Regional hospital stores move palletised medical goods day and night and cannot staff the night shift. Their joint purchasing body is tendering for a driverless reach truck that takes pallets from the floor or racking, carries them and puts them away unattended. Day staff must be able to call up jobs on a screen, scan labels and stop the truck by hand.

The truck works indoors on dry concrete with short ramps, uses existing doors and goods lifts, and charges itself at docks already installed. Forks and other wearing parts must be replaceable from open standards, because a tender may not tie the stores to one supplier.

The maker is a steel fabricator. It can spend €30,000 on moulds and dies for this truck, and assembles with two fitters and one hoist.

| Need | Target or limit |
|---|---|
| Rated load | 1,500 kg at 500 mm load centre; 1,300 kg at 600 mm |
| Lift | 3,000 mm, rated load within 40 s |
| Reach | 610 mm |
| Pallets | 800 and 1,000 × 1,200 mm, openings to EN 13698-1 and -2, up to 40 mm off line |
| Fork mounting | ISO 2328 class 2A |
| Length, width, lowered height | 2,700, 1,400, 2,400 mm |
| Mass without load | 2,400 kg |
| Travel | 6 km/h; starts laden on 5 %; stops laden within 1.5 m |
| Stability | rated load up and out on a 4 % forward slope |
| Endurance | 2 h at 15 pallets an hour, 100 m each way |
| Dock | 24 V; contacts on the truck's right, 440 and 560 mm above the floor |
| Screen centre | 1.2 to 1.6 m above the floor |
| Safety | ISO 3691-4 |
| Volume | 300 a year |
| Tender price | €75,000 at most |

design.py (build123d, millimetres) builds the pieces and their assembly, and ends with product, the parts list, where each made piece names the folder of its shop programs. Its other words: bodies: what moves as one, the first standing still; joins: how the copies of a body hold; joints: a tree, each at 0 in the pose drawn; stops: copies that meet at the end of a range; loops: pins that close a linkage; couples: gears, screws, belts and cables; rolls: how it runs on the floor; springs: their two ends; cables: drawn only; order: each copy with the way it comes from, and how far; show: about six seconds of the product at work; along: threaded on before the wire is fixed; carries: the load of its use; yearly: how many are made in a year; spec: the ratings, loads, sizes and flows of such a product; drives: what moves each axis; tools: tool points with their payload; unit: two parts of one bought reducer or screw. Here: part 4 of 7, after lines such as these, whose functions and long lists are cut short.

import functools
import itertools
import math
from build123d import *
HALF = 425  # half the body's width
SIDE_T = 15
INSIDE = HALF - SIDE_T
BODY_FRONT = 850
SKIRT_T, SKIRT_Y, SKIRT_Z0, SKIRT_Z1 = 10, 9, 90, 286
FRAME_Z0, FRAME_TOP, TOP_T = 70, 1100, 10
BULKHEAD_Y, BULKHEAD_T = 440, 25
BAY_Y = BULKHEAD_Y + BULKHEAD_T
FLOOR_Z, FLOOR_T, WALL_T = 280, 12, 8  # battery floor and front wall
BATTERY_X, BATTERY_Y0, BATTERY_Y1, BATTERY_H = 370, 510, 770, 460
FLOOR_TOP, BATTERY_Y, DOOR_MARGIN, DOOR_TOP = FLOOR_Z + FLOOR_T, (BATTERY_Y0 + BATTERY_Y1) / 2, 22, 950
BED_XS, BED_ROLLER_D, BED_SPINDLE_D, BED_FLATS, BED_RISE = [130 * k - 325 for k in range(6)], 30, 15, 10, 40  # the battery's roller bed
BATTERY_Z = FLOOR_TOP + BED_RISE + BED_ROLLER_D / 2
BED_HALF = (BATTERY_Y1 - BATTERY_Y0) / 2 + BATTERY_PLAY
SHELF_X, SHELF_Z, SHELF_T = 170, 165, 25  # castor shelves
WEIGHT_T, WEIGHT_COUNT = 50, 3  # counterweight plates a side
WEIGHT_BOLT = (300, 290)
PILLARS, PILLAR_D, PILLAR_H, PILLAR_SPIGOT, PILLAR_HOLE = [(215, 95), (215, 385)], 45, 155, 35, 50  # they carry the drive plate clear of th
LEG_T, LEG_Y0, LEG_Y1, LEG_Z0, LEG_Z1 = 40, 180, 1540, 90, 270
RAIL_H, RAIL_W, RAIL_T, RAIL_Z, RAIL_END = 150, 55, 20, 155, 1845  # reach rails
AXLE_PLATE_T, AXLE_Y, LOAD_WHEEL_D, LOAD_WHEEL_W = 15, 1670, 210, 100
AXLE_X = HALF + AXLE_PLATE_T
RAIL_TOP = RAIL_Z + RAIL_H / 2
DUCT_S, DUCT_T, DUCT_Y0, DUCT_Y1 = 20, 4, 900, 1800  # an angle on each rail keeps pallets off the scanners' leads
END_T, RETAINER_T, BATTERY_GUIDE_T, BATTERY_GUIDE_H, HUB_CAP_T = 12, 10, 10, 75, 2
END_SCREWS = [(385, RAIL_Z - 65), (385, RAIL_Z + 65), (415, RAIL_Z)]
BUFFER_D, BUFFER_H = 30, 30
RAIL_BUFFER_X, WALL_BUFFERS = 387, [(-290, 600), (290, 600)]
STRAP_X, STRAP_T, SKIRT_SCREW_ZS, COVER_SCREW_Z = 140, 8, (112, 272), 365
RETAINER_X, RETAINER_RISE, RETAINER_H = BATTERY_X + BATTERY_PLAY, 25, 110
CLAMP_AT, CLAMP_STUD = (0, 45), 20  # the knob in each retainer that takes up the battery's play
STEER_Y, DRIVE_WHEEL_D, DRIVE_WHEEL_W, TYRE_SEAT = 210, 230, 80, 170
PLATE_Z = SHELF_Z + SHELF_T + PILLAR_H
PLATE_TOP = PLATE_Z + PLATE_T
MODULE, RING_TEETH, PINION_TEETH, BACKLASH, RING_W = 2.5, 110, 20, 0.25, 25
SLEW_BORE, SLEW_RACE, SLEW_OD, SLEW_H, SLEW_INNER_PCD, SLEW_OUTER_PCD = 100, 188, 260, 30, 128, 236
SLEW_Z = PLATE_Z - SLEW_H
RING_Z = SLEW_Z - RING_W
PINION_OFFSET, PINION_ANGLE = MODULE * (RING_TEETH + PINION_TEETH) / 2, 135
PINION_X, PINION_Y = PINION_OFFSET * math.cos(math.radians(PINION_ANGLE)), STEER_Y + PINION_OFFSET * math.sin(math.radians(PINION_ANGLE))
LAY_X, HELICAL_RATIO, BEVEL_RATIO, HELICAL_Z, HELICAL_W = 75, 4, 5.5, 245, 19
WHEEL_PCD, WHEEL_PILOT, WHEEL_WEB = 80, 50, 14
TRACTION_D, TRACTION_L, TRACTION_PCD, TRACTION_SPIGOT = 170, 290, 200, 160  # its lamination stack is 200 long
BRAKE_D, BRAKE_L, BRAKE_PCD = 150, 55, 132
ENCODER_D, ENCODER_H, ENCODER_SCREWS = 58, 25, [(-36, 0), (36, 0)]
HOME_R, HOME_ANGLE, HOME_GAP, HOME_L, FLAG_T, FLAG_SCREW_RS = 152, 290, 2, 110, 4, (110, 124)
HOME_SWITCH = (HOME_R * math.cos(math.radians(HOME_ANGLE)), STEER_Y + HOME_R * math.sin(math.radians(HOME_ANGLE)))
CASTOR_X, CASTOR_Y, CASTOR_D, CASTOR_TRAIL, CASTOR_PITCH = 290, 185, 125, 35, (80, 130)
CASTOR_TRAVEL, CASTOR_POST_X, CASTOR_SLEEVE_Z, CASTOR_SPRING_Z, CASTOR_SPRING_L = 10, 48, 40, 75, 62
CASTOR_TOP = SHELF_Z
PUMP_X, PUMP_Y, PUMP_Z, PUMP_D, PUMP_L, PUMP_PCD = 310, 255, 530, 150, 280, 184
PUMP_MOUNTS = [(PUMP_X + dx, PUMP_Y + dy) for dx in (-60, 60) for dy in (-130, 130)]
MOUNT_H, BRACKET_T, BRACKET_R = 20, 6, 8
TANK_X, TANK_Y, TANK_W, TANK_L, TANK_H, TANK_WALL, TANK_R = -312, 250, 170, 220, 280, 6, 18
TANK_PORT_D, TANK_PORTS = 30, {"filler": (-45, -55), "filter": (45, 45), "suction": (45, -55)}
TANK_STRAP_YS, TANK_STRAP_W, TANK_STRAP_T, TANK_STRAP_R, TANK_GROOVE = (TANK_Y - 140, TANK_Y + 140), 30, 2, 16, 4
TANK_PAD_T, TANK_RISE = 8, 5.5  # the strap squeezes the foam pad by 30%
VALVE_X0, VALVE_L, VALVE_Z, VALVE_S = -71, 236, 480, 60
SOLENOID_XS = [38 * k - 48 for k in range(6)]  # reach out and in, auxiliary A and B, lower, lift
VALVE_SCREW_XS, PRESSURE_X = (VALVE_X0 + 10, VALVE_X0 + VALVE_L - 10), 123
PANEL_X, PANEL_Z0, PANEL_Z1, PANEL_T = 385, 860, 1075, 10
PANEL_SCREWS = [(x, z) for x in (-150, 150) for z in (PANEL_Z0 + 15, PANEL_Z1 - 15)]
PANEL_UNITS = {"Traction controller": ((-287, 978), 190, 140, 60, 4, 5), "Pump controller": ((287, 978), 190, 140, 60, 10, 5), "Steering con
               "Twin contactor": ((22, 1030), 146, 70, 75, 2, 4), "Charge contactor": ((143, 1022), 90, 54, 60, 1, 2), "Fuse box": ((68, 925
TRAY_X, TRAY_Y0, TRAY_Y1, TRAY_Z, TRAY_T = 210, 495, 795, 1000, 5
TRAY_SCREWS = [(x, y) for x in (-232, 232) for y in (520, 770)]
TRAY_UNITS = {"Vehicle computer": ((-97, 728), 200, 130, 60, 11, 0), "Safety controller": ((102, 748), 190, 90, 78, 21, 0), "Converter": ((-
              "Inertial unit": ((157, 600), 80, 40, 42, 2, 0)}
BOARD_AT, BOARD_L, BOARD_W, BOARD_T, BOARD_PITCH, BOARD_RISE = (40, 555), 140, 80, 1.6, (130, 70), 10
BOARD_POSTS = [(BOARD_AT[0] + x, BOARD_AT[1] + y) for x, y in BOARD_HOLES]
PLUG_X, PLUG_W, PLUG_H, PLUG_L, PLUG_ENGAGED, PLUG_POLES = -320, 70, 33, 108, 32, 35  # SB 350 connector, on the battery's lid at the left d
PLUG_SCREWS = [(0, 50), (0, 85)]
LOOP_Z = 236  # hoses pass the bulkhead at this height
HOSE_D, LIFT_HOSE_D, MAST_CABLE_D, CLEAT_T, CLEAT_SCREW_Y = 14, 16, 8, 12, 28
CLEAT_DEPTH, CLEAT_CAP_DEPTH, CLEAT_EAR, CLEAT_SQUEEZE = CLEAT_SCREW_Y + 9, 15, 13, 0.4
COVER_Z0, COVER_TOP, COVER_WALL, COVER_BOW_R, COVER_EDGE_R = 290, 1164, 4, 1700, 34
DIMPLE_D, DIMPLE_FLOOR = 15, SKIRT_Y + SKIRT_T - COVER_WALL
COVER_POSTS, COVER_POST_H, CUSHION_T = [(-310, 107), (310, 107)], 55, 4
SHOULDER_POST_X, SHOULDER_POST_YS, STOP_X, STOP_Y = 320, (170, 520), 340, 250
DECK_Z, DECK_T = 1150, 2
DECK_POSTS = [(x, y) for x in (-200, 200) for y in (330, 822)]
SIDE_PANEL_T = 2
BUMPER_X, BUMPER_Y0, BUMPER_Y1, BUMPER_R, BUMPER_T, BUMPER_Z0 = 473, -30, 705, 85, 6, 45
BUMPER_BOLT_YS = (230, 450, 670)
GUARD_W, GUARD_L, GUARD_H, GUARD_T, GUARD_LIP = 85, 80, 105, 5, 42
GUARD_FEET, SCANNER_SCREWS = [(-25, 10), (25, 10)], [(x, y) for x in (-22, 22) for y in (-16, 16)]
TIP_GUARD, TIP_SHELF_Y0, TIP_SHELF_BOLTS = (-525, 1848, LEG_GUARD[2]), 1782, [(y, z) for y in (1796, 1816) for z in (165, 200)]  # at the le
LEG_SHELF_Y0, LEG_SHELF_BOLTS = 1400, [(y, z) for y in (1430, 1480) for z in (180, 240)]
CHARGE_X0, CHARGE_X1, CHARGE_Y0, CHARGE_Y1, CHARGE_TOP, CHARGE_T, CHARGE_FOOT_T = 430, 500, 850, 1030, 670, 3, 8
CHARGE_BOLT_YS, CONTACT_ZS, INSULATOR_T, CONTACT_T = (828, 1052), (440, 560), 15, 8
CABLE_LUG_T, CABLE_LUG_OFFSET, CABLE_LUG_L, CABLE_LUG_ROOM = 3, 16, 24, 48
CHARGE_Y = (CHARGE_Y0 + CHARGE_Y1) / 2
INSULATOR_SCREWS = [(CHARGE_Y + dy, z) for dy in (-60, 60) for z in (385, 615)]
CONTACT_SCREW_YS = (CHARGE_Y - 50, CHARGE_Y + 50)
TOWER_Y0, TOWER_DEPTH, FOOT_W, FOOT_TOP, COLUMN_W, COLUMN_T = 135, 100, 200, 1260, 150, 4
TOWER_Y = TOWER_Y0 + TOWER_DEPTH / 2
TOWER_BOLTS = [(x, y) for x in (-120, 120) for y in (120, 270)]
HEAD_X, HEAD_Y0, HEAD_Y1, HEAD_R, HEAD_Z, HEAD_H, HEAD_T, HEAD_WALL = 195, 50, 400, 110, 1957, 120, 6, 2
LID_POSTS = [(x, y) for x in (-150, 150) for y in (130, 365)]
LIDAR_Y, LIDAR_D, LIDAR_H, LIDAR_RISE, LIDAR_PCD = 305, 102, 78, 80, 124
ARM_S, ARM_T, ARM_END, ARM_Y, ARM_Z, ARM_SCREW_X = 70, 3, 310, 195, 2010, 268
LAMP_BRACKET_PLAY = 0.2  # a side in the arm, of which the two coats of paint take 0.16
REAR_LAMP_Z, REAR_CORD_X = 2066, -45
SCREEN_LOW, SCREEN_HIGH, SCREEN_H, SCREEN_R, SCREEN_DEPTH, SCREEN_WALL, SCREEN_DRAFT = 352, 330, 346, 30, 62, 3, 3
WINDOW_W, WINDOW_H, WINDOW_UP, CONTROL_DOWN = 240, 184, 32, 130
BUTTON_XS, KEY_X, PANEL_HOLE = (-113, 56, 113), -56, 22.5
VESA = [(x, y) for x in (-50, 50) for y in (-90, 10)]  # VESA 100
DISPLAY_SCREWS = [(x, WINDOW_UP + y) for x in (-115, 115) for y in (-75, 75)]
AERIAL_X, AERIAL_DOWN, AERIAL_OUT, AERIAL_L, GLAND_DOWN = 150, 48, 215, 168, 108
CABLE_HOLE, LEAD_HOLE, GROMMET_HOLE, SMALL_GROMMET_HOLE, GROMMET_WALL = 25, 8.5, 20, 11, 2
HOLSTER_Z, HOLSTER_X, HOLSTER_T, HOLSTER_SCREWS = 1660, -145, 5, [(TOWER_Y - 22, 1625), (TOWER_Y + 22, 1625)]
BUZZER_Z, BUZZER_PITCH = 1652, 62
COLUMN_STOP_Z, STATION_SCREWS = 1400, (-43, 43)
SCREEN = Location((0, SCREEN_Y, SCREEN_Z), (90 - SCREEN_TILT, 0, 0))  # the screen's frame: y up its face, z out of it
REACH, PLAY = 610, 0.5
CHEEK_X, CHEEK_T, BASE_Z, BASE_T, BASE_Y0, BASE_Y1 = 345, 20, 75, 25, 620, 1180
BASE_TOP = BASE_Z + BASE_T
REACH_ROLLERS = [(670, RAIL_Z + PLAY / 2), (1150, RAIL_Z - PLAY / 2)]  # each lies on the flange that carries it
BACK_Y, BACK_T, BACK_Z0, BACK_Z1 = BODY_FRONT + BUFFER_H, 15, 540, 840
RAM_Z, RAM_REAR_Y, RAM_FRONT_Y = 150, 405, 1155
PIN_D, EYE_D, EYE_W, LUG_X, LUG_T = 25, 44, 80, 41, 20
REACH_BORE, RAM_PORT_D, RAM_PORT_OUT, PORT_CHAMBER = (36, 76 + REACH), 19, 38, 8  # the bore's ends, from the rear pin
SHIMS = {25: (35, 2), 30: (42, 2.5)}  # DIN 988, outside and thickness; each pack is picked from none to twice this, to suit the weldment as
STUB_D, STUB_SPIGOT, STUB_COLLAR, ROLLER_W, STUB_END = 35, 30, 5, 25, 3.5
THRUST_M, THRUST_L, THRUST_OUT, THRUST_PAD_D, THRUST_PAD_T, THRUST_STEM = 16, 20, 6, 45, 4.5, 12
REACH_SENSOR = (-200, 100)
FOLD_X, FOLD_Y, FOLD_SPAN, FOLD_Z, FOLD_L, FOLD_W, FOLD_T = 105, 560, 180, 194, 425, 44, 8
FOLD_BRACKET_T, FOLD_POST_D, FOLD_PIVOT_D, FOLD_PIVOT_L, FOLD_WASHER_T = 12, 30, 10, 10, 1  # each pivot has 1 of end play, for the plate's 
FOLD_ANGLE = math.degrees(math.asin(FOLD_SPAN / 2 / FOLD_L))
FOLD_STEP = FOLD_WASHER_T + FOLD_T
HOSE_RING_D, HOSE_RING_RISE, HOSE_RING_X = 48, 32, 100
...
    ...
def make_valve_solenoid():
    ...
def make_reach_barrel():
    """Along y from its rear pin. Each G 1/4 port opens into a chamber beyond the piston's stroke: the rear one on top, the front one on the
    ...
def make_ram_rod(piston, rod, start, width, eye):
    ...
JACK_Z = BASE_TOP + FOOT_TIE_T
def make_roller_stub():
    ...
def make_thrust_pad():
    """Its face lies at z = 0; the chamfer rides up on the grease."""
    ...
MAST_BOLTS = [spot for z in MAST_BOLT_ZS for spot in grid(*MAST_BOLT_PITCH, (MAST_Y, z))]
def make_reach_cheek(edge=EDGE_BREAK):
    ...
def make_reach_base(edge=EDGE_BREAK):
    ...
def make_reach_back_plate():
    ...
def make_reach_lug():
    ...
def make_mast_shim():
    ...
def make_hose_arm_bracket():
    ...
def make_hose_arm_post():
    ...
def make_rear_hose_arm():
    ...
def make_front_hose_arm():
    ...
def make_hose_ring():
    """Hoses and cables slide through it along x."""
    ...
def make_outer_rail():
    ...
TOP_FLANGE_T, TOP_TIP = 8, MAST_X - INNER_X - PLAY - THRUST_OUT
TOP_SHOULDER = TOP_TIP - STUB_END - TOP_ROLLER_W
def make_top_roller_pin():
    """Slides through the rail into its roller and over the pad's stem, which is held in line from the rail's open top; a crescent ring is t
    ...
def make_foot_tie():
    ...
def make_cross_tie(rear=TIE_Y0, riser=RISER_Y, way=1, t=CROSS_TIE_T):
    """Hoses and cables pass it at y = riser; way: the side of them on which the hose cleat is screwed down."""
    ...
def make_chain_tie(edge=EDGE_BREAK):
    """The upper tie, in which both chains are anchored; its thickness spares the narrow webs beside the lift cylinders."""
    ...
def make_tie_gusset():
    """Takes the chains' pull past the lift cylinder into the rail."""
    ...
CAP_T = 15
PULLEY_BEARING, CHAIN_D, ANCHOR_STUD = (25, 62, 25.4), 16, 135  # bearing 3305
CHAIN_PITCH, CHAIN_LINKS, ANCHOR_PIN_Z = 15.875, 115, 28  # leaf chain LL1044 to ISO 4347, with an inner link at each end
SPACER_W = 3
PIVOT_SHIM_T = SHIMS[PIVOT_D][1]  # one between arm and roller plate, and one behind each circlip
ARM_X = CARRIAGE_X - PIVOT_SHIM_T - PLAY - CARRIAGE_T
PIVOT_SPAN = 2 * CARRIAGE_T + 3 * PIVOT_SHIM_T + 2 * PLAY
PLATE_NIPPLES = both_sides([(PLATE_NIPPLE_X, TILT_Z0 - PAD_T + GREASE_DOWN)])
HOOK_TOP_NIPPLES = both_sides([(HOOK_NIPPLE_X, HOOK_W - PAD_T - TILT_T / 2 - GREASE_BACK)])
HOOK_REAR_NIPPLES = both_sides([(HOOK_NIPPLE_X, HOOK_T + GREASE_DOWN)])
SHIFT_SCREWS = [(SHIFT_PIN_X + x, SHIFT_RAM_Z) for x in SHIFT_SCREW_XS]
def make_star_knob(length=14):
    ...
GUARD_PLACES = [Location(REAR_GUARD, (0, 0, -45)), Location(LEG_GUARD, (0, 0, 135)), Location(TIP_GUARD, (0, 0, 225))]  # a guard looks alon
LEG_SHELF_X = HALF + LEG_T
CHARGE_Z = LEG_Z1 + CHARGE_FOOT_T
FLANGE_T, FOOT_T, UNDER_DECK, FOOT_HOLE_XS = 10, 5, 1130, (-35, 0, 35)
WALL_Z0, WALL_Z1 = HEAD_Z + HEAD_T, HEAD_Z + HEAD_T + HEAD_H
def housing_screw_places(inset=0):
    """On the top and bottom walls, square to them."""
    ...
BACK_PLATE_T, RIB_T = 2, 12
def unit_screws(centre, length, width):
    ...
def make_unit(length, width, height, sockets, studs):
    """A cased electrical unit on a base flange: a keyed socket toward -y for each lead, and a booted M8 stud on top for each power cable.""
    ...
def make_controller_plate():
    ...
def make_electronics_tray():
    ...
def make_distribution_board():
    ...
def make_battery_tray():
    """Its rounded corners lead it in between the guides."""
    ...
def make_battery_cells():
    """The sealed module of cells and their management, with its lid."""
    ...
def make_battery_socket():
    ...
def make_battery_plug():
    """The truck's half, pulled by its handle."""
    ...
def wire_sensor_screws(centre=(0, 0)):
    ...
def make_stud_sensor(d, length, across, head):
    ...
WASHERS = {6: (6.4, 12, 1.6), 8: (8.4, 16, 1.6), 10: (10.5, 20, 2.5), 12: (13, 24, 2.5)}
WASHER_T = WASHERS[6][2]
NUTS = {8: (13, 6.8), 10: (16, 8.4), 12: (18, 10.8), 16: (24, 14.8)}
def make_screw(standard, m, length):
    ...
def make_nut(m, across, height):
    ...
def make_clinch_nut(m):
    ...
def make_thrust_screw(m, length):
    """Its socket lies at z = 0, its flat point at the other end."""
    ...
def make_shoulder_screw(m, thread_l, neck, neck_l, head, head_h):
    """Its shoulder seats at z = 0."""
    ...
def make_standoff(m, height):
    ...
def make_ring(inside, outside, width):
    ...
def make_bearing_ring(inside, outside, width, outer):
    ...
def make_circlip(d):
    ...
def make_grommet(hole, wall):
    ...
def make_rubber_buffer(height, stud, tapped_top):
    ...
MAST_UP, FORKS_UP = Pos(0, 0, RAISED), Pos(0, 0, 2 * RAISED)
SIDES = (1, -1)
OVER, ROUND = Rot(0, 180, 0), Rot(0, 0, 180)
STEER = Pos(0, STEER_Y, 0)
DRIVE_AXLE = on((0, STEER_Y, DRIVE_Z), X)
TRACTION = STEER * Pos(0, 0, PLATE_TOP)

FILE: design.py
BRAKE = TRACTION * Pos(0, 0, TRACTION_L) * Rot(0, 0, -45)
GEARMOTOR = Pos(PINION_X, PINION_Y, PLATE_TOP)
MESH = Rot(0, 0, PINION_ANGLE * (1 + RING_TEETH / PINION_TEETH) + 180 + 180 / PINION_TEETH)
PUMP = Pos(PUMP_X, PUMP_Y, PUMP_Z)
TANK_SEAT = Pos(TANK_X, TANK_Y, PLATE_TOP)
TANK = TANK_SEAT * Pos(0, 0, TANK_RISE)
PANEL_Y = BULKHEAD_Y - PANEL_T
UNIT_PLACES = {**{name: on((x, PANEL_Y, z), -Y) for name, ((x, z), *_) in PANEL_UNITS.items()}, **{name: Pos(x, y, TRAY_Z) for name, ((x, y), *_) in TRAY_UNITS.items()}}
UNITS = {**PANEL_UNITS, **TRAY_UNITS}
BATTERY = Pos(0, BATTERY_Y, BATTERY_Z)
BED_ROLLERS = [on((x, BATTERY_Y, FLOOR_TOP + BED_RISE), Y) for x in BED_XS]
PLUG = BATTERY * Pos(PLUG_X, 0, BATTERY_H)
ENCODER = BRAKE * Pos(0, 0, BRAKE_L)
PRESSURE_SENSOR = on((PRESSURE_X, BULKHEAD_Y - VALVE_S, VALVE_Z + VALVE_S / 2), -Y)
CABLE_LUGS = [on((CHARGE_X1 + INSULATOR_T, CHARGE_Y, z), -X) for z in CONTACT_ZS]
FOLD_ROOT = Pos(FOLD_X, FOLD_Y, FOLD_Z)
FOLD_POSTS = [FOLD_ROOT * Pos(0, FOLD_SPAN + ahead, FOLD_STEP) for ahead in (0, HOSE_RING_X)]
REAR_ARM = FOLD_ROOT * Pos(0, 0, FOLD_WASHER_T) * Rot(0, 0, 180 - FOLD_ANGLE)
FRONT_ARM = FOLD_POSTS[0] * Pos(0, 0, FOLD_WASHER_T) * Rot(0, 0, 180 + FOLD_ANGLE)
FOLD_PIVOTS = [FOLD_ROOT, REAR_ARM * Pos(FOLD_L, 0, FOLD_T), FOLD_POSTS[0]]
HOSE_RINGS = [arm * ring * Pos(0, 0, FOLD_T) for arm, ear in ((REAR_ARM, EAR_RING), (FRONT_ARM, OVER * ROUND * EAR_RING * OVER * ROUND)) for ring in (Pos(HOSE_RING_X, 0), ear)] + [FOLD_POSTS[1] * Rot(0, 0, 90)]
AXLES = [on((side * AXLE_X, AXLE_Y, LOAD_WHEEL_D / 2), side * X) for side in SIDES]
CASTORS = [Pos(side * CASTOR_X, CASTOR_Y, 0) for side in SIDES]
CASTOR_AXLES = [on((side * CASTOR_X, CASTOR_Y - CASTOR_TRAIL, CASTOR_D / 2), X) for side in SIDES]
CASTOR_SPRINGS = [at * Pos(x, y, CASTOR_SPRING_Z) for at in CASTORS for x, y in CASTOR_POSTS]
STUBS = ([on((side * (CHEEK_X + CHEEK_T), y, z), side * X) for side in SIDES for y, z in REACH_ROLLERS]
         + [MAST_UP * on((side * INNER_X, MAST_Y, FOOT_ROLLER_Z), side * X) for side in SIDES]
         + [FORKS_UP * on((side * (CARRIAGE_X + CARRIAGE_T), y, z), side * X) for side in SIDES for y, z in CARRIAGE_ROLLERS])
ROLLERS = [stub * Pos(0, 0, STUB_COLLAR) for stub in STUBS]
TOP_PINS = [on((side * MAST_X, MAST_Y, TOP_ROLLER_Z), -side * X) for side in SIDES]
TOP_ROLLERS = [pin * Pos(0, 0, TOP_SHOULDER) for pin in TOP_PINS]
THRUST_PADS = [at * Pos(0, 0, ROLLER_W + STUB_END + THRUST_OUT) for at in ROLLERS] + [pin * Pos(0, 0, TOP_TIP + THRUST_OUT) for pin in TOP_PINS]
THRUSTS = [at * Pos(0, 0, -THRUST_OUT - THRUST_STEM - THRUST_L) * OVER for at in THRUST_PADS]
PULLEY_AXES = [MAST_UP * on((0, PULLEY_Y, PULLEY_Z), side * X) for side in SIDES]
PINS = ([on((0, y, RAM_Z), X) for y in (RAM_REAR_Y, RAM_FRONT_Y)] + [FORKS_UP * on((0, TILT_RAM_FRONT_Y, TILT_RAM_Z), X)]
        + [axis * Pos(0, 0, PULLEY_CHEEK_X + LUG_T + LUG_X) for axis in PULLEY_AXES])
TRUNNIONS = FORKS_UP * Pos(0, TILT_RAM_REAR_Y, TILT_RAM_Z)
UPPER_HOOK = FORKS_UP * Pos(0, FORK_PLATE_Y - HOOK_W, TILT_Z1 + PAD_T + HOOK_T) * OVER
PIVOTS = [FORKS_UP * on((side * (ARM_X + CARRIAGE_X + CARRIAGE_T) / 2, PIVOT_Y, PIVOT_Z), side * X) for side in SIDES]
SHIFT_PIN, SHIFT_BLOCK = (FORKS_UP * Pos(SHIFT_PIN_X, y, SHIFT_RAM_Z) for y in (SHIFT_RAM_Y, FORK_PLATE_Y))
NUT_H, TIE_TOP = NUTS[16][1], TIE_ZS[1] + CHAIN_TIE_T
CHAIN_RUN = math.pi * PULLEY_R + sum(PULLEY_Z - seat - NUT_H - ANCHOR_PIN_Z for seat in (TIE_TOP, ANCHOR_Z + ANCHOR_T))  # with both anchors drawn fully in
TAKE_UP = CHAIN_RUN - CHAIN_LINKS * CHAIN_PITCH  # the upper anchors stand out so far, and are drawn in as the chains wear
ANCHORS = ([Pos(side * CHAIN_X, RISER_Y, TIE_TOP + NUT_H + TAKE_UP) for side in SIDES]
           + [FORKS_UP * Pos(side * CHAIN_X, FALL_Y, ANCHOR_Z + ANCHOR_T + NUT_H) for side in SIDES])
PADS = [FORKS_UP * Pos(0, TILT_Y + TILT_T / 2, TILT_Z1 + PAD_T), FORKS_UP * Pos(0, TILT_Y + TILT_T / 2, TILT_Z0 - PAD_T) * Rot(180, 0, 0)]
WIRE_SENSORS = [on((REACH_SENSOR[0], BAY_Y, REACH_SENSOR[1]), Y), Pos(*HEIGHT_SENSOR, TIE_TOP), FORKS_UP * on((SHIFT_SENSOR_AT[0], TILT_Y, SHIFT_SENSOR_AT[1]), -Y)]
INCLINOMETER = FORKS_UP * on((INCLINOMETER_AT[0], TILT_Y, INCLINOMETER_AT[1]), -Y)
REST = FORKS_UP * Pos(0, REST_Y, REST_Z0)
ARMS = [Pos(0, ARM_Y, ARM_Z), Pos(0, ARM_Y, ARM_Z) * ROUND]
LAMPS = [on((side * ARM_END, ARM_Y, ARM_Z), side * X, -side * Y) for side in SIDES] + [on((0, HEAD_Y0, REAR_LAMP_Z), -Y, -X)]
LIDAR = Pos(0, LIDAR_Y, WALL_Z0 + LIDAR_RISE)
CONTROLS = [SCREEN * Pos(x, -CONTROL_DOWN, SCREEN_DEPTH) for x in (*BUTTON_XS, KEY_X)]
AERIALS = [SCREEN * Pos(AERIAL_X, -AERIAL_DOWN), SCREEN * Pos(-AERIAL_X, -AERIAL_DOWN) * ROUND]
SOCKETS = [SCREEN * Pos(AERIAL_X, -GLAND_DOWN), SCREEN * Pos(-AERIAL_X, -GLAND_DOWN) * ROUND]
STOPS = [Pos(side * STOP_X, STOP_Y, COVER_TOP) for side in SIDES]
STATION = on((0, TOWER_Y0 + TOWER_DEPTH, COLUMN_STOP_Z), Y)
BUZZER = on((COLUMN_W / 2, TOWER_Y, BUZZER_Z), X)
SHOULDER_POSTS = both_sides([(SHOULDER_POST_X, y) for y in SHOULDER_POST_YS])
PANEL_X_OUT = HALF + SIDE_PANEL_T
CUSHION_ZS = (FRAME_TOP + COVER_POST_H, FRAME_TOP + COVER_POST_H + CUSHION_T + COVER_WALL - 1)  # each rubber washer is squeezed by 0.5
FITTINGS = {name: TANK * Pos(x, y, TANK_H + GROMMET_WALL) for name, (x, y) in TANK_PORTS.items()}
TIE_CLEATS = [Pos(0, RISER_Y, TIE_ZS[0] + CROSS_TIE_T), Pos(0, TOP_CLEAT_Y, TIE_TOP)]
HOSE_CLEATS = [TIE_CLEATS[0], TIE_CLEATS[1] * Pos(sum(HOSE_XS), 0) * ROUND]  # the upper one is turned away from the chain's anchor
FLOOR_CLEAT, VALVE_CLEAT = Pos(DROP_X, DROP_Y, FLOOR_Z - CLEAT_T), on((0, BAY_Y, LOOP_Z), Y)
BRACKET_INSIDE = ARM_S / 2 - 2 * ARM_T - LAMP_BRACKET_PLAY


def row(axis, seat, way, spots, frame=Pos()):
    """Places of screws or nuts that bear at `seat` on an axis and stand out along it (way 1) or against it (-1)."""
    return [frame * on(point(axis, seat, spot), point(axis, way, (0, 0))) for spot in spots]


def mirrored_row(seat, spots, frame=Pos()):
    return [place for side in SIDES for place in row("x", side * seat, side, spots, frame)]


def clips(pin, d, span):
    return [pin * Pos(0, 0, span / 2 + 0.05), pin * Rot(180, 0, 0) * Pos(0, 0, span / 2 + 0.05)]


def shims(pin, d, span):
    """One behind each circlip, in the middle of its play."""
    return [at * Pos(0, 0, -SHIMS[d][1] - 0.15) for at in clips(pin, d, span)]


def set_screws(pin, out):
    """One in each lug, its point on the pin."""
    return [on(pin.position + X * side * (LUG_X + LUG_T / 2) + out * (PIN_D / 2 - PIN_PLAY + 12), out) for side in SIDES]


NIPPLES = row("z", 0, -1, HOOK_TOP_NIPPLES, UPPER_HOOK) + row("y", 0, -1, HOOK_REAR_NIPPLES, UPPER_HOOK) + row("y", FORK_Y, 1, PLATE_NIPPLES, FORKS_UP)
TIE_CLEAT_SEATS = [p for places, runs in ((HOSE_CLEATS, MAST_HOSES), (TIE_CLEATS, MAST_CABLES)) for at in places for p in row("z", CLEAT_T, 1, cleat_screws(runs), at)]
FRAME_CLEAT_SEATS = row("z", 0, -1, cleat_screws(MAST_CABLES), FLOOR_CLEAT) + row("z", CLEAT_T, 1, cleat_screws(VALVE_HOSES), VALVE_CLEAT)

# What each set of fasteners holds: its kind, its body and its places
FASTENERS = {
    "castors": ("Screw M10x30", "frame", [p for c in CASTORS for p in row("z", CASTOR_TOP - 8, -1, grid(*CASTOR_PITCH), c)]),
    "right hub cap": ("Button screw M5x12", "right wheel", row("z", HUB_CAP_T + LOAD_WHEEL_W, 1, circle_of(HUB_CAP_PCD, 3), AXLES[0])),
    "left hub cap": ("Button screw M5x12", "left wheel", row("z", HUB_CAP_T + LOAD_WHEEL_W, 1, circle_of(HUB_CAP_PCD, 3), AXLES[1])),
    "slewing inner": ("Screw M10x55", "steer", row("z", SLEW_Z + SLEW_H - 11, 1, circle_of(SLEW_INNER_PCD, 8, 22.5), STEER)),
    "slewing outer": ("Screw M10x55", "frame", row("z", PLATE_TOP, 1, circle_of(SLEW_OUTER_PCD, 8, 22.5), STEER)),
    "drive wheel": ("Screw M12x30", "drive wheel", row("z", -WHEEL_WEB, -1, circle_of(WHEEL_PCD, 5), DRIVE_AXLE)),
    "counterweights": ("Screw M12x180", "frame", row("z", SHELF_Z + SHELF_T + WEIGHT_COUNT * WEIGHT_T, 1, both_sides([WEIGHT_BOLT]))),
    "drive plate": ("Screw M16x70", "frame", row("z", PLATE_TOP, 1, both_sides(PILLARS))),
    "traction motor": ("Screw M10x30", "frame", row("z", 12, 1, circle_of(TRACTION_PCD, 4), TRACTION)),
    "brake": ("Screw M6x65", "frame", row("z", BRAKE_L, 1, circle_of(BRAKE_PCD, 3, 90), BRAKE)),
    "encoder": ("Screw M5x12", "frame", row("z", 5, 1, ENCODER_SCREWS, ENCODER)),
    "gearmotor": ("Screw M8x25", "frame", row("z", 10, 1, gearmotor_screws(), GEARMOTOR)),
    "pinion": ("Screw M8x20", "steering pinion", row("z", PINION_Z - 2, -1, [(PINION_X, PINION_Y)])),
    "flag": ("Screw M5x12", "steer", row("z", RING_Z - FLAG_T, -1, FLAG_SCREWS, STEER)),
    "home switch": ("Thin nut M12", "frame", row("z", PLATE_TOP, 1, [HOME_SWITCH]) + row("z", PLATE_Z, -1, [HOME_SWITCH])),
    "pump": ("Screw M10x30", "frame", row("z", 12, 1, circle_of(PUMP_PCD, 4, 45), PUMP)),
    "gear pump": ("Screw M8x120", "frame", row("z", -PUMP_BODY_L, -1, PUMP_SCREWS, PUMP)),
    "pump nuts": ("Nut M10", "frame", row("z", -BRACKET_T, -1, circle_of(PUMP_PCD, 4, 45), PUMP)),
    "pump washers": ("Washer M8", "frame", row("z", PLATE_TOP + MOUNT_H + BRACKET_T, 1, PUMP_MOUNTS)),
    "pump bracket": ("Screw M8x16", "frame", row("z", PLATE_TOP + MOUNT_H + BRACKET_T + WASHER_T, 1, PUMP_MOUNTS)),
    "tank strap": ("Screw M8x20", "frame", row("z", PLATE_TOP + TANK_STRAP_T, 1, [(TANK_X, y) for y in TANK_STRAP_YS])),
    "valve block": ("Screw M8x50", "frame", row("y", BULKHEAD_Y - VALVE_S / 2, -1, [(x, VALVE_Z + VALVE_S / 2) for x in VALVE_SCREW_XS])),
    "controller plate": ("Screw M8x25", "frame", row("y", PANEL_Y, -1, PANEL_SCREWS)),
    "controllers": ("Screw M5x12", "frame", [p for name, (_, l, w, *_) in PANEL_UNITS.items() for p in row("z", 5, 1, unit_screws((0, 0), l, w), UNIT_PLACES[name])]),
    "tray units": ("Screw M5x10", "frame", [p for name, (_, l, w, *_) in TRAY_UNITS.items() for p in row("z", 5, 1, unit_screws((0, 0), l, w), UNIT_PLACES[name])]),
    "board posts": ("Standoff M3x10", "frame", row("z", TRAY_Z, 1, BOARD_POSTS)),
    "board": ("Screw M3x6", "frame", row("z", TRAY_Z + BOARD_RISE + BOARD_T, 1, BOARD_POSTS)),
    "tray": ("Button screw M6x12", "frame", row("z", FRAME_TOP + TRAY_T, 1, TRAY_SCREWS)),
    "battery socket": ("Screw M6x45", "frame", row("z", PLUG_H, 1, PLUG_SCREWS, PLUG)),
    "rail ends": ("Screw M10x30", "frame", row("y", RAIL_END + END_T, 1, both_sides(END_SCREWS))),
    "reach sensor": ("Screw M5x12", "frame", row("z", 5, 1, wire_sensor_screws(), WIRE_SENSORS[0])),
    "height sensor": ("Screw M5x12", "reach", row("z", 5, 1, wire_sensor_screws(), WIRE_SENSORS[1])),
    "tilt frame sensors": ("Screw M5x12", "tilt frame", [p for at in (WIRE_SENSORS[2], INCLINOMETER) for p in row("z", 5, 1, wire_sensor_screws(), at)]),
    "mast washers": ("Washer M12", "reach", mirrored_row(CHEEK_X + CHEEK_T, MAST_BOLTS)),  # they keep the screws' tips out of the rails' tracks with the thinnest shim
    "mast": ("Screw M12x40", "reach", mirrored_row(CHEEK_X + CHEEK_T + WASHERS[12][2], MAST_BOLTS)),
    "mast foot": ("Screw M12x35", "reach", row("z", JACK_Z, 1, FOOT_BOLTS)),
    "lift barrel washers": ("Large washer M10", "reach", row("z", BASE_TOP, -1, both_sides([(JACK_X, JACK_Y)]))),
    "lift barrels": ("Screw M10x25", "reach", row("z", BASE_TOP - WASHERS[10][2], -1, both_sides([(JACK_X, JACK_Y)]))),
    "top roller pins": ("Screw M8x20", "reach", [p for pin in TOP_PINS for p in row("z", -TOP_FLANGE_T, -1, circle_of(TOP_PIN_PCD, 4, 45), pin)]),
    "plungers": ("Screw M12x130", "inner mast", row("z", INNER_TOP + CAP_T, 1, both_sides([(JACK_X, JACK_Y)]), MAST_UP)),
    "mast caps": ("Screw M12x130", "inner mast", row("z", INNER_TOP + CAP_T, 1, both_sides([(CAP_SCREW_X, JACK_Y)]), MAST_UP)),
    "mast cap nuts": ("Nut M12", "inner mast", row("z", CROSSHEAD_Z, -1, both_sides([(CAP_SCREW_X, JACK_Y)]), MAST_UP)),
    "reach thrust": ("Thrust screw M16x20", "reach", THRUSTS[:4]),
    "foot thrust": ("Thrust screw M16x20", "inner mast", THRUSTS[4:6]),
    "carriage thrust": ("Thrust screw M16x20", "carriage", THRUSTS[6:10]),
    "right top thrust": ("Thrust screw M16x20", "reach", THRUSTS[10:11]),
    "left top thrust": ("Thrust screw M16x20", "reach", THRUSTS[11:]),
    "top roller rests": ("Set screw M8x40", "reach", mirrored_row(MAST_X - PLAY, [(MAST_Y, ROLLER_REST_Z)])),
    "tie cleat washers": ("Large washer M6", "reach", TIE_CLEAT_SEATS),
    "tie cleats": ("Screw M6x20", "reach", [at * Pos(0, 0, WASHER_T) for at in TIE_CLEAT_SEATS]),
    "frame cleat washers": ("Large washer M6", "frame", FRAME_CLEAT_SEATS),
    "frame cleats": ("Screw M6x20", "frame", [at * Pos(0, 0, WASHER_T) for at in FRAME_CLEAT_SEATS]),
    "tie cleat caps": ("Screw M5x50", "reach", [p for at in HOSE_CLEATS for p in row("y", CLEAT_DEPTH, 1, cleat_cap_screws(MAST_HOSES), at)]),
    "valve cleat cap": ("Screw M5x50", "frame", row("y", CLEAT_DEPTH, 1, cleat_cap_screws(VALVE_HOSES), VALVE_CLEAT)),
    "tie anchor locks": ("Nut M16", "reach", [at * Pos(0, 0, -TAKE_UP - NUT_H) for at in ANCHORS[:2]]),
    "tie anchors": ("Nut M16", "reach", [at * Pos(0, 0, -TAKE_UP - NUT_H - CHAIN_TIE_T) * OVER for at in ANCHORS[:2]]),
    "carriage anchor locks": ("Nut M16", "carriage", [at * Pos(0, 0, -NUT_H) for at in ANCHORS[2:]]),
    "carriage anchors": ("Nut M16", "carriage", [at * Pos(0, 0, -NUT_H - ANCHOR_T) * OVER for at in ANCHORS[2:]]),
    "diverter": ("Screw M6x65", "carriage", row("z", ANCHOR_Z + ANCHOR_T + 45, 1, DIVERTER_SCREWS, FORKS_UP)),
    "junction box": ("Screw M5x12", "carriage", row("z", ANCHOR_Z + ANCHOR_T + 5, 1, JUNCTION_SCREWS, FORKS_UP)),
    "pads": ("Countersunk screw M5x16", "tilt frame", [p for pad in PADS for p in row("z", -0.5, 1, [(x, 0) for x in PAD_SCREW_XS], pad)]),
    "shift cylinder": ("Screw M10x30", "tilt frame", row("y", TILT_Y - 12, -1, SHIFT_FEET, FORKS_UP)),
    "shift block": ("Screw M12x30", "forks", row("y", FORK_Y - SHIFT_SINK, 1, SHIFT_SCREWS, FORKS_UP)),
    "fork locks": ("Screw M16x50", "forks", row("z", FORK_TOP, 1, both_sides([(FORK_X, FORK_Y - LIP_T / 2)]), FORKS_UP)),
    "backrest": ("Screw M10x25", "forks", mirrored_row(FORK_PLATE_X + POST_T, [(FORK_PLATE_Y + FORK_PLATE_T / 2, z) for z in POST_BOLT_ZS], FORKS_UP)),
    "camera": ("Screw M6x20", "forks", row("z", 0, 1, [(x, 0) for x in CAMERA_SCREW_XS], REST)),
    "skirt": ("Button screw M8x20", "frame", row("y", SKIRT_Y, -1, both_sides([(STRAP_X, z) for z in SKIRT_SCREW_ZS]))),
    "bumper": ("Screw M8x20", "frame", row("z", SKIRT_Z0 - BUMPER_T, -1, both_sides([(HALF + LEG_T / 2, y) for y in BUMPER_BOLT_YS]))),
    "rear guard": ("Button screw M5x12", "frame", row("z", -BUMPER_T, -1, GUARD_FEET, GUARD_PLACES[0])),
    "leg guard": ("Button screw M5x12", "frame", row("z", -BRACKET_T, -1, GUARD_FEET, GUARD_PLACES[1])),
    "tip guard": ("Button screw M5x12", "frame", row("z", -BRACKET_T, -1, GUARD_FEET, GUARD_PLACES[2])),
    "rear scanner": ("Black screw M5x12", "frame", row("z", GUARD_H, 1, SCANNER_SCREWS, GUARD_PLACES[0])),
    "leg scanner": ("Black screw M5x12", "frame", row("z", GUARD_H, 1, SCANNER_SCREWS, GUARD_PLACES[1])),
    "tip scanner": ("Black screw M5x12", "frame", row("z", GUARD_H, 1, SCANNER_SCREWS, GUARD_PLACES[2])),

    "leg shelf": ("Screw M8x20", "frame", row("x", LEG_SHELF_X + BRACKET_T, 1, LEG_SHELF_BOLTS)),
    "tip shelf": ("Screw M8x20", "frame", row("x", -AXLE_X - BRACKET_T, -1, TIP_SHELF_BOLTS)),
    "charge box": ("Screw M8x20", "frame", row("z", CHARGE_Z, 1, [(HALF + LEG_T / 2, y) for y in CHARGE_BOLT_YS])),
    "charge box nuts": ("Clinch nut M5", "frame", row("x", CHARGE_X1 - CHARGE_T, -1, INSULATOR_SCREWS)),
    "insulator": ("Button screw M5x20", "frame", row("x", CHARGE_X1 + INSULATOR_T, 1, INSULATOR_SCREWS)),
    "contacts": ("Countersunk screw M5x20", "frame", row("x", CHARGE_X1 + INSULATOR_T + CONTACT_T - 0.5, 1, [(y, z) for y in CONTACT_SCREW_YS for z in CONTACT_ZS])),
    "cable lugs": ("Screw M8x10", "frame", [at * Pos(0, 0, CABLE_LUG_T) for at in CABLE_LUGS]),
    "tower": ("Screw M10x20", "frame", row("z", FRAME_TOP + FLANGE_T, 1, TOWER_BOLTS)),
    **{f"{hand} bracket nuts": ("Clinch nut M6", "frame", [p for way in SIDES for p in row("y", way * BRACKET_INSIDE, -way, [(ARM_SCREW_X, 0)], arm)]) for hand, arm in zip(("right", "left"), ARMS)},
    "arms": ("Button screw M6x12", "frame", [p for way in (-1, 1) for p in row("y", ARM_Y + way * ARM_S / 2, way, both_sides([(ARM_SCREW_X, ARM_Z)]))]),
    "right lamp": ("Nut M8", "frame", [LAMPS[0] * Pos(0, 0, -ARM_T) * OVER]),
    "left lamp": ("Nut M8", "frame", [LAMPS[1] * Pos(0, 0, -ARM_T) * OVER]),
    "rear lamp": ("Nut M8", "frame", [LAMPS[2] * Pos(0, 0, -HEAD_WALL) * OVER]),
    "lidar posts": ("Standoff M5x80", "frame", row("z", -LIDAR_RISE, 1, circle_of(LIDAR_PCD, 3, 90), LIDAR)),
    "lidar": ("Screw M5x12", "frame", row("z", 5, 1, circle_of(LIDAR_PCD, 3, 90), LIDAR)),
    "lid posts": ("Standoff M5x120", "frame", row("z", WALL_Z0, 1, LID_POSTS)),
    "lid": ("Black screw M5x12", "frame", row("z", WALL_Z1 + HEAD_WALL, 1, LID_POSTS)),
    "screen back": ("Screw M5x12", "frame", row("z", BACK_PLATE_T, 1, VESA, SCREEN)),
    "display": ("Black screw M4x10", "frame", row("z", 0, -1, DISPLAY_SCREWS, SCREEN)),
    "aerials": ("Nut M8", "frame", [at * Pos(0, 0, BACK_PLATE_T) for at in AERIALS]),
    "sockets": ("Thin nut M12", "frame", [at * Pos(0, 0, BACK_PLATE_T) for at in SOCKETS]),
    "controls": ("Ring nut M22", "frame", [at * Pos(0, 0, -SCREEN_WALL) * OVER for at in CONTROLS]),
    "screen back nuts": ("Clinch nut M4", "frame", [SCREEN * at * OVER for at in housing_screw_places(SCREEN_WALL + 0.05 + BACK_PLATE_T)]),
    "housing": ("Black screw M4x10", "frame", [SCREEN * at for at in housing_screw_places(-0.22)]),  # the formed wall is 0.2 thicker here than drawn
    "holster": ("Black screw M4x10", "frame", row("x", -COLUMN_W / 2 - HOLSTER_T, -1, HOLSTER_SCREWS)),
    "buzzer": ("Black screw M4x10", "frame", row("z", 4, 1, [(0, side * BUZZER_PITCH / 2) for side in SIDES], BUZZER)),
    "stop station": ("Black screw M4x10", "frame", row("z", 4, 1, [(0, y) for y in STATION_SCREWS], STATION)),
    "cover posts": ("Standoff M6x55", "frame", row("z", FRAME_TOP, 1, COVER_POSTS)),
    "shoulder posts": ("Standoff M6x60", "frame", row("z", FRAME_TOP, 1, SHOULDER_POSTS)),
    "deck posts": ("Standoff M6x50", "frame", row("z", FRAME_TOP, 1, DECK_POSTS)),
    "deck": ("Black screw M6x12", "frame", row("z", DECK_Z + DECK_T, 1, DECK_POSTS)),
    "right stop": ("Ring nut M22", "frame", [STOPS[0] * Pos(0, 0, -COVER_WALL) * OVER]),
    "left stop": ("Ring nut M22", "frame", [STOPS[1] * Pos(0, 0, -COVER_WALL) * OVER]),
    "cover top": ("Black screw M6x20", "frame", row("z", CUSHION_ZS[1] + CUSHION_T, 1, COVER_POSTS)),
    "shoulder washers": ("Washer M6", "frame", row("z", COVER_TOP, 1, SHOULDER_POSTS)),
    "shoulders": ("Black screw M6x12", "frame", row("z", COVER_TOP + WASHER_T, 1, SHOULDER_POSTS)),
    "cover washers": ("Washer M6", "frame", row("y", DIMPLE_FLOOR, -1, both_sides([(STRAP_X, COVER_SCREW_Z)]))),
    "cover foot": ("Black screw M6x12", "frame", row("y", DIMPLE_FLOOR - WASHER_T, -1, both_sides([(STRAP_X, COVER_SCREW_Z)]))),
    "reach rear pin": ("Set screw M8x12", "frame", set_screws(PINS[0], -Y)),
    "reach front pin": ("Set screw M8x12", "reach", set_screws(PINS[1], Y)),
    "trunnion pins": ("Screw M8x25", "carriage", row("z", -TRUNNION_R, -1, both_sides([(TRUNNION_X + LUG_T / 2, 0)]), TRUNNIONS)),
    "tilt front pin": ("Set screw M8x12", "tilt frame", set_screws(PINS[2], -Y)),
    "pulley pins": ("Set screw M8x12", "inner mast", set_screws(PINS[3], -Z) + set_screws(PINS[4], -Z)),
    "pivot pins": ("Set screw M8x25", "carriage", row("y", PIVOT_Y + PIVOT_D / 2 - PIN_PLAY + 25, 1, both_sides([(CARRIAGE_X + CARRIAGE_T / 2, PIVOT_Z)]), FORKS_UP)),
    "axle clips": ("Circlip 45", "frame", [at * Pos(0, 0, WHEEL_SEATS[1] + WHEEL_BEARING[2] + 0.05) for at in AXLES]),
    "reach roller clips": ("Circlip 35", "reach", [at * Pos(0, 0, ROLLER_W + 0.05) for at in ROLLERS[:4]]),
    "foot roller clips": ("Circlip 35", "inner mast", [at * Pos(0, 0, ROLLER_W + 0.05) for at in ROLLERS[4:6]]),
    "carriage roller clips": ("Circlip 35", "carriage", [at * Pos(0, 0, ROLLER_W + 0.05) for at in ROLLERS[6:]]),
    "reach rear clips": ("Circlip 25", "frame", clips(PINS[0], PIN_D, PIN_SPAN)),
    "reach front clips": ("Circlip 25", "reach", clips(PINS[1], PIN_D, PIN_SPAN)),
    "tilt front clips": ("Circlip 25", "tilt frame", clips(PINS[2], PIN_D, PIN_SPAN)),
    "pulley clips": ("Circlip 25", "inner mast", [c for pin in PINS[3:] for c in clips(pin, PIN_D, PIN_SPAN)]),
    "pivot clips": ("Circlip 30", "carriage", [c for pin in PIVOTS for c in clips(pin, PIVOT_D, PIVOT_SPAN)]),
    "shift pin clip": ("Circlip 16", "forks", [SHIFT_PIN * Pos(0, 0, CLEVIS_H / 2 + PLAY + 0.05)]),
    "reach rear shims": ("Shim 25", "frame", shims(PINS[0], PIN_D, PIN_SPAN)),
    "reach front shims": ("Shim 25", "reach", shims(PINS[1], PIN_D, PIN_SPAN)),
    "tilt front shims": ("Shim 25", "tilt frame", shims(PINS[2], PIN_D, PIN_SPAN)),
    "pulley pin shims": ("Shim 25", "inner mast", [c for pin in PINS[3:] for c in shims(pin, PIN_D, PIN_SPAN)]),
    **{f"{hand} pulley shims": ("Shim 25", "inner mast", [axis * Pos(0, 0, CHAIN_X) * turn * Pos(0, 0, PULLEY_BEARING[2] / 2 + SPACER_W) for turn in (OVER, Pos())]) for hand, axis in zip(("right", "left"), PULLEY_AXES)},
    "pivot pin shims": ("Shim 30", "carriage", [c for pin in PIVOTS for c in shims(pin, PIVOT_D, PIVOT_SPAN)]),
    "tilt arm shims": ("Shim 30", "carriage", mirrored_row(CARRIAGE_X - PIVOT_SHIM_T, [(PIVOT_Y, PIVOT_Z)], FORKS_UP)),
}
SCREW_STANDARDS = {"Screw": "ISO4762", "Button screw": "ISO7380", "Black screw": "ISO7380", "Countersunk screw": "ISO10642", "Set screw": "ISO4026"}
PANEL_NUTS = {"Thin nut": (17, 4, 1), "Ring nut": (26, 6, 1.5)}  # across flats, height, pitch


def fastener_size(kind):
    family, size = kind.rsplit(" ", 1)
    return family, [int(n) for n in size.lstrip("M").split("x")]


def make_fastener(kind):
    family, (m, *length) = fastener_size(kind)
    if family in SCREW_STANDARDS:
        return make_screw(SCREW_STANDARDS[family], m, *length)
    if family == "Standoff":
        return make_standoff(m, *length)
    if family == "Thrust screw":
        return make_thrust_screw(m, *length)
    if family == "Clinch nut":
        return make_clinch_nut(m)
    if family == "Circlip":
        return make_circlip(m)
    if family == "Shim":
        return make_ring(m + 0.1, *SHIMS[m])
    if family == "Washer":
        return make_ring(*WASHERS[m])
    if family == "Large washer":
        return make_ring(WASHERS[m][0], 3 * m, WASHERS[m][2])
    return make_nut(m, *(NUTS[m] if family == "Nut" else PANEL_NUTS[family][:2]))


def placed(part, *places):
    return [at * part for at in places]


def fasteners(kind):
    return placed(make_fastener(kind), *[at for k, _, places in FASTENERS.values() if k == kind for at in places])


def pair(x, t, y=0, z=0, frame=Pos()):
    """Right and left places of a plate of thickness t whose inner face is x from the middle."""
    return [frame * Pos(x, y, z), frame * Pos(-x - t, y, z)]


def flipped(z, t, frame=Pos()):
    """Right and left places of a lying plate, the left one turned over."""
    return [frame * Pos(0, 0, z), frame * Pos(0, 0, z + t) * OVER]


REACH_ROLLER, MAST_ROLLER, TOP_ROLLER = (STUB_D, RAIL_H - 2 * RAIL_T - PLAY, ROLLER_W), (STUB_D, PROFILE_H - 2 * PROFILE_T - PLAY, ROLLER_W), (TOP_PIN_D, TOP_ROLLER_D, TOP_ROLLER_W)
GUIDE_Y, FRONT_GUIDE_Y = MAST_Y - (TOP_ROLLER_D + GUIDE_T) / 2, MAST_Y + (TOP_ROLLER_D + FRONT_GUIDE_T) / 2 + GUIDE_PLAY
WHEEL_BEARINGS = [axle * Pos(0, 0, z) for axle in AXLES for z in WHEEL_SEATS]
HUB_BEARINGS = [DRIVE_AXLE * Pos(0, 0, x) for x in HUB_SEATS]
PULLEY_BEARINGS = [axis * Pos(0, 0, CHAIN_X - PULLEY_BEARING[2] / 2) for axis in PULLEY_AXES]
REACH_SPAN, TILT_SPAN = RAM_FRONT_Y - RAM_REAR_Y, TILT_RAM_FRONT_Y - TILT_RAM_REAR_Y

if __name__ == "__main__":
    assembly = Compound(children=[
        Pos(0, BULKHEAD_Y, 0) * make_bulkhead(),  # Bulkhead-1
        *placed(make_side_plate(), *pair(INSIDE, SIDE_T)),  # Side plate
        Pos(0, BODY_FRONT - WALL_T, 0) * make_front_wall(),  # Front wall-1
        Pos(0, 0, FLOOR_Z) * make_battery_floor(),  # Battery floor-1
        *placed(make_battery_guide(), *[Pos(0, BATTERY_Y + y, FLOOR_TOP) for y in (-BED_HALF - BATTERY_GUIDE_T, BED_HALF)]),  # Battery guide
        Pos(0, 0, FRAME_TOP - TOP_T) * make_top_plate(),  # Top plate-1
        Pos() * make_skirt(),  # Skirt-1
        *placed(make_castor_shelf(), *flipped(SHELF_Z, SHELF_T)),  # Castor shelf
        *placed(make_drive_pillar(), *row("z", SHELF_Z + SHELF_T, 1, both_sides(PILLARS))),  # Drive pillar
        Pos(HALF + LEG_T / 2, 0, 0) * make_right_leg_bar(),  # Right leg bar-1
        Pos(-HALF - LEG_T / 2, 0, 0) * make_left_leg_bar(),  # Left leg bar-1
        *placed(make_reach_rail(), Pos(HALF, 0, RAIL_Z), Pos(-HALF, 0, RAIL_Z) * OVER),  # Reach rail
        *placed(make_lead_duct(), *[Pos(side * (HALF - DUCT_S), (DUCT_Y0 + DUCT_Y1) / 2, RAIL_TOP + DUCT_S) * turn * OVER for side, turn in zip(SIDES, (ROUND, Pos()))]),  # Lead duct
        *placed(make_axle_plate(), *pair(HALF, AXLE_PLATE_T)),  # Axle plate
        *placed(make_load_axle(), *AXLES),  # Load axle
        *placed(make_ram_lug(), *pair(LUG_X, LUG_T, RAM_REAR_Y, RAM_Z)),  # Frame lug
        *placed(make_rail_end(), Pos(HALF, RAIL_END, RAIL_Z), Pos(-HALF, RAIL_END, RAIL_Z) * OVER),  # Rail end
        *placed(make_rubber_buffer(BUFFER_H, 10, False), *row("y", RAIL_END, -1, both_sides([(RAIL_BUFFER_X, RAIL_Z)])), *row("y", BODY_FRONT, 1, WALL_BUFFERS)),  # Buffer
        *placed(make_counterweight(), *[at for k in range(WEIGHT_COUNT) for at in flipped(SHELF_Z + SHELF_T + k * WEIGHT_T, WEIGHT_T)]),  # Counterweight
        *placed(make_load_wheel_centre(), *AXLES),  # Load wheel centre
        *placed(make_tyre(LOAD_WHEEL_D, LOAD_WHEEL_W), *[at * Pos(0, 0, 3 + LOAD_WHEEL_W / 2) for at in AXLES]),  # Load tyre
        *placed(make_bearing_ring(*WHEEL_BEARING, False), *WHEEL_BEARINGS),  # Wheel bearing inner
        *placed(make_bearing_ring(*WHEEL_BEARING, True), *WHEEL_BEARINGS),  # Wheel bearing outer
        *placed(make_hub_spacer(), *AXLES),  # Hub spacer
        *placed(make_ring(WHEEL_BEARING[0] + 0.1, 55, WHEEL_GAP[1] - WHEEL_GAP[0]), *[at * Pos(0, 0, WHEEL_GAP[0]) for at in AXLES]),  # Axle spacer
        *placed(make_cap_ring(), *AXLES),  # Cap ring
        *placed(make_hub_cap(), *[at * Pos(0, 0, LOAD_WHEEL_W) for at in AXLES]),  # Hub cap
        *placed(make_castor_plate(), *CASTORS),  # Castor plate
        *placed(make_castor_fork(), *CASTORS),  # Castor fork
        *placed(make_castor_axle(), *CASTORS),  # Castor axle
        *placed(make_ring(26, 32, CASTOR_SPRING_L), *CASTOR_SPRINGS),  # Castor spring
        *placed(make_castor_wheel(), *CASTOR_AXLES),  # Castor wheel
        Pos(0, 0, PLATE_Z) * make_drive_plate(),  # Drive plate-1
        STEER * Pos(0, 0, SLEW_Z) * make_slewing_outer_ring(),  # Slewing outer ring-1
        STEER * Pos(0, 0, SLEW_Z) * make_slewing_inner_ring(),  # Slewing inner ring-1
        STEER * Pos(0, 0, RING_Z) * make_ring_gear(),  # Ring gear-1
        STEER * make_gearbox_housing(),  # Gearbox housing-1
        STEER * make_gearbox_pinion(),  # Gearbox pinion-1
        STEER * Pos(LAY_X, 0, 0) * make_gearbox_lay_shaft(),  # Gearbox lay shaft-1
        STEER * make_gearbox_output(),  # Gearbox output-1
        *placed(make_bearing_ring(*HUB_BEARING, False), *HUB_BEARINGS),  # Hub bearing cone
        *placed(make_bearing_ring(*HUB_BEARING, True), *HUB_BEARINGS),  # Hub bearing cup
        DRIVE_AXLE * Pos(0, 0, 19) * make_ring(HUB_BEARING[0], HUB_BEARING[1], 8),  # Hub seal-1
        DRIVE_AXLE * make_drive_wheel_centre(),  # Drive wheel centre-1
        DRIVE_AXLE * make_tyre(DRIVE_WHEEL_D, DRIVE_WHEEL_W),  # Drive tyre-1
        TRACTION * make_traction_flange(),  # Traction flange-1
        TRACTION * make_motor_stator(TRACTION_D, TRACTION_L),  # Traction stator-1
        TRACTION * Rot(0, 0, -45) * make_motor_end_shield(TRACTION_D, TRACTION_L, True),  # Traction end shield-1
        TRACTION * make_traction_rotor(),  # Traction rotor-1
        BRAKE * make_brake_body(),  # Brake body-1
        TRACTION * Pos(0, 0, TRACTION_L) * make_brake_disc(),  # Brake disc-1
        ENCODER * make_speed_encoder(),  # Speed encoder-1
        GEARMOTOR * make_gearmotor_case(),  # Steering gearmotor-1
        GEARMOTOR * MESH * make_gearmotor_shaft(),  # Steering shaft-1
        Pos(PINION_X, PINION_Y, PINION_Z) * MESH * make_steering_pinion(),  # Steering pinion-1
        Pos(PINION_X, PINION_Y, PINION_Z - 2) * make_ring(8.4, 30, 2),  # Pinion washer-1
        STEER * Pos(0, 0, RING_Z) * make_steering_flag(),  # Steering flag-1
        Pos(*HOME_SWITCH, RING_Z + HOME_GAP) * make_home_switch(),  # Home switch-1
        *placed(make_rubber_buffer(MOUNT_H, 20, True), *row("z", PLATE_TOP, 1, PUMP_MOUNTS)),  # Pump mount
        Pos(PUMP_X, PUMP_Y, 0) * make_pump_bracket(),  # Pump bracket-1
        PUMP * make_gear_pump(),  # Gear pump-1
        PUMP * make_pump_motor(),  # Pump motor-1
        TANK * make_oil_tank(),  # Oil tank-1
        TANK_SEAT * make_tank_pad(),  # Tank pad-1
        TANK_SEAT * make_tank_strap(),  # Tank strap-1
        *placed(make_grommet(TANK_PORT_D, TANK_WALL), *[TANK * Pos(x, y, TANK_H - TANK_WALL) for x, y in TANK_PORTS.values()]),  # Tank bush
        FITTINGS["filler"] * make_tank_fitting(44, 35, 20),  # Filler cap-1
        FITTINGS["filter"] * make_tank_fitting(54, 58, 200),  # Return filter-1
        FITTINGS["suction"] * make_tank_fitting(36, 25, 255),  # Suction pipe-1
        VALVE_CLEAT * make_hose_cleat(VALVE_HOSES),  # Valve cleat-1
        VALVE_CLEAT * make_cleat_cap(VALVE_HOSES),  # Valve cleat cap-1
        *placed(make_hose_cleat(MAST_HOSES), *HOSE_CLEATS),  # Hose cleat
        *placed(make_cleat_cap(MAST_HOSES), *HOSE_CLEATS),  # Hose cleat cap
        *placed(make_cleat(MAST_CABLES), *TIE_CLEATS, FLOOR_CLEAT),  # Cable cleat
        Pos(0, BULKHEAD_Y, VALVE_Z) * make_valve_block(),  # Valve block-1
        *placed(make_valve_solenoid(), *[Pos(x, BULKHEAD_Y - VALVE_S / 2, VALVE_Z + VALVE_S) for x in SOLENOID_XS]),  # Valve solenoid
        PRESSURE_SENSOR * make_stud_sensor(12, 12, 22, 45),  # Pressure sensor-1
        Pos(0, PANEL_Y, 0) * make_controller_plate(),  # Controller plate-1
        UNIT_PLACES["Traction controller"] * make_unit(*UNITS["Traction controller"][1:]),  # Traction controller-1
        UNIT_PLACES["Pump controller"] * make_unit(*UNITS["Pump controller"][1:]),  # Pump controller-1
        UNIT_PLACES["Steering controller"] * make_unit(*UNITS["Steering controller"][1:]),  # Steering controller-1
        UNIT_PLACES["Twin contactor"] * make_unit(*UNITS["Twin contactor"][1:]),  # Twin contactor-1
        UNIT_PLACES["Charge contactor"] * make_unit(*UNITS["Charge contactor"][1:]),  # Charge contactor-1
        UNIT_PLACES["Fuse box"] * make_unit(*UNITS["Fuse box"][1:]),  # Fuse box-1
        Pos() * make_electronics_tray(),  # Electronics tray-1
        UNIT_PLACES["Vehicle computer"] * make_unit(*UNITS["Vehicle computer"][1:]),  # Vehicle computer-1
        UNIT_PLACES["Safety controller"] * make_unit(*UNITS["Safety controller"][1:]),  # Safety controller-1
        UNIT_PLACES["Converter"] * make_unit(*UNITS["Converter"][1:]),  # Converter-1
        UNIT_PLACES["Inertial unit"] * make_unit(*UNITS["Inertial unit"][1:]),  # Inertial unit-1
        Pos(*BOARD_AT, TRAY_Z + BOARD_RISE) * make_distribution_board(),  # Distribution board-1
        *placed(make_bed_spindle(), *BED_ROLLERS),  # Bed spindle
        *placed(make_bed_roller(), *BED_ROLLERS),  # Bed roller
        BATTERY * make_battery_tray(),  # Battery tray-1
        BATTERY * make_battery_cells(),  # Battery cells-1
        *placed(make_battery_retainer(), *pair(RETAINER_X, RETAINER_T, BATTERY_Y, FLOOR_TOP + RETAINER_RISE)),  # Battery retainer
        *placed(make_star_knob(CLAMP_STUD), *mirrored_row(BATTERY_X + CLAMP_STUD, [CLAMP_AT], Pos(0, BATTERY_Y, FLOOR_TOP + RETAINER_RISE))),  # Clamp knob
        PLUG * make_battery_socket(),  # Battery socket-1
        PLUG * make_battery_plug(),  # Battery plug-1
        *placed(make_reach_cheek(), *pair(CHEEK_X, CHEEK_T)),  # Reach cheek
        Pos(0, 0, BASE_Z) * make_reach_base(),  # Reach base-1
        Pos(0, BACK_Y, 0) * make_reach_back_plate(),  # Reach back plate-1
        *placed(make_reach_lug(), *pair(LUG_X, LUG_T, RAM_FRONT_Y, RAM_Z)),  # Reach lug
        *placed(make_roller_stub(), *STUBS),  # Roller stub
        *placed(make_thrust_pad(), *THRUST_PADS),  # Thrust pad
        *placed(make_bearing_ring(*REACH_ROLLER, False), *ROLLERS[:4]),  # Reach roller race
        *placed(make_bearing_ring(*REACH_ROLLER, True), *ROLLERS[:4]),  # Reach roller
        Pos(0, RAM_REAR_Y, RAM_Z) * make_reach_barrel(),  # Reach barrel-1
        Pos(0, RAM_REAR_Y, RAM_Z) * make_ram_rod(50, 30, REACH_BORE[0], 40, REACH_SPAN),  # Reach rod-1
        *placed(make_pin(), *PINS),  # Pin
        FOLD_ROOT * make_hose_arm_bracket(),  # Hose arm bracket-1

        *placed(make_hose_arm_post(), *FOLD_POSTS),  # Hose arm post
        REAR_ARM * make_rear_hose_arm(),  # Rear hose arm-1
        FRONT_ARM * make_front_hose_arm(),  # Front hose arm-1
        *placed(make_ring(FOLD_PIVOT_D + 0.2, FOLD_POST_D, FOLD_WASHER_T), *FOLD_PIVOTS),  # Hose arm washer
        *placed(make_shoulder_screw(8, 13, FOLD_PIVOT_D - SLIP, FOLD_PIVOT_L, 16, 7), *FOLD_PIVOTS),  # Hose arm screw
        *placed(make_hose_ring(), *HOSE_RINGS),  # Hose ring
        *placed(make_mast_shim(), *[at for z in MAST_BOLT_ZS for at in pair(MAST_X, MAST_SHIM_T, MAST_Y, z)]),  # Mast shim
        *placed(make_outer_rail(), Pos(MAST_X, MAST_Y, 0), Pos(-MAST_X, MAST_Y, 0) * ROUND),  # Outer rail
        Pos(0, 0, BASE_TOP) * make_foot_tie(),  # Foot tie-1
        Pos(0, 0, TIE_ZS[0]) * make_cross_tie(),  # Cross tie-1
        Pos(0, 0, TIE_ZS[1]) * make_chain_tie(),  # Chain tie-1
        *placed(make_tie_gusset(), *pair(MAST_X - GUSSET_T, GUSSET_T, z=TIE_ZS[1])),  # Tie gusset
        *placed(make_top_roller_pin(), *TOP_PINS),  # Top roller pin
        *placed(make_bearing_ring(*TOP_ROLLER, False), *TOP_ROLLERS),  # Top roller race
        *placed(make_bearing_ring(*TOP_ROLLER, True), *TOP_ROLLERS),  # Top roller
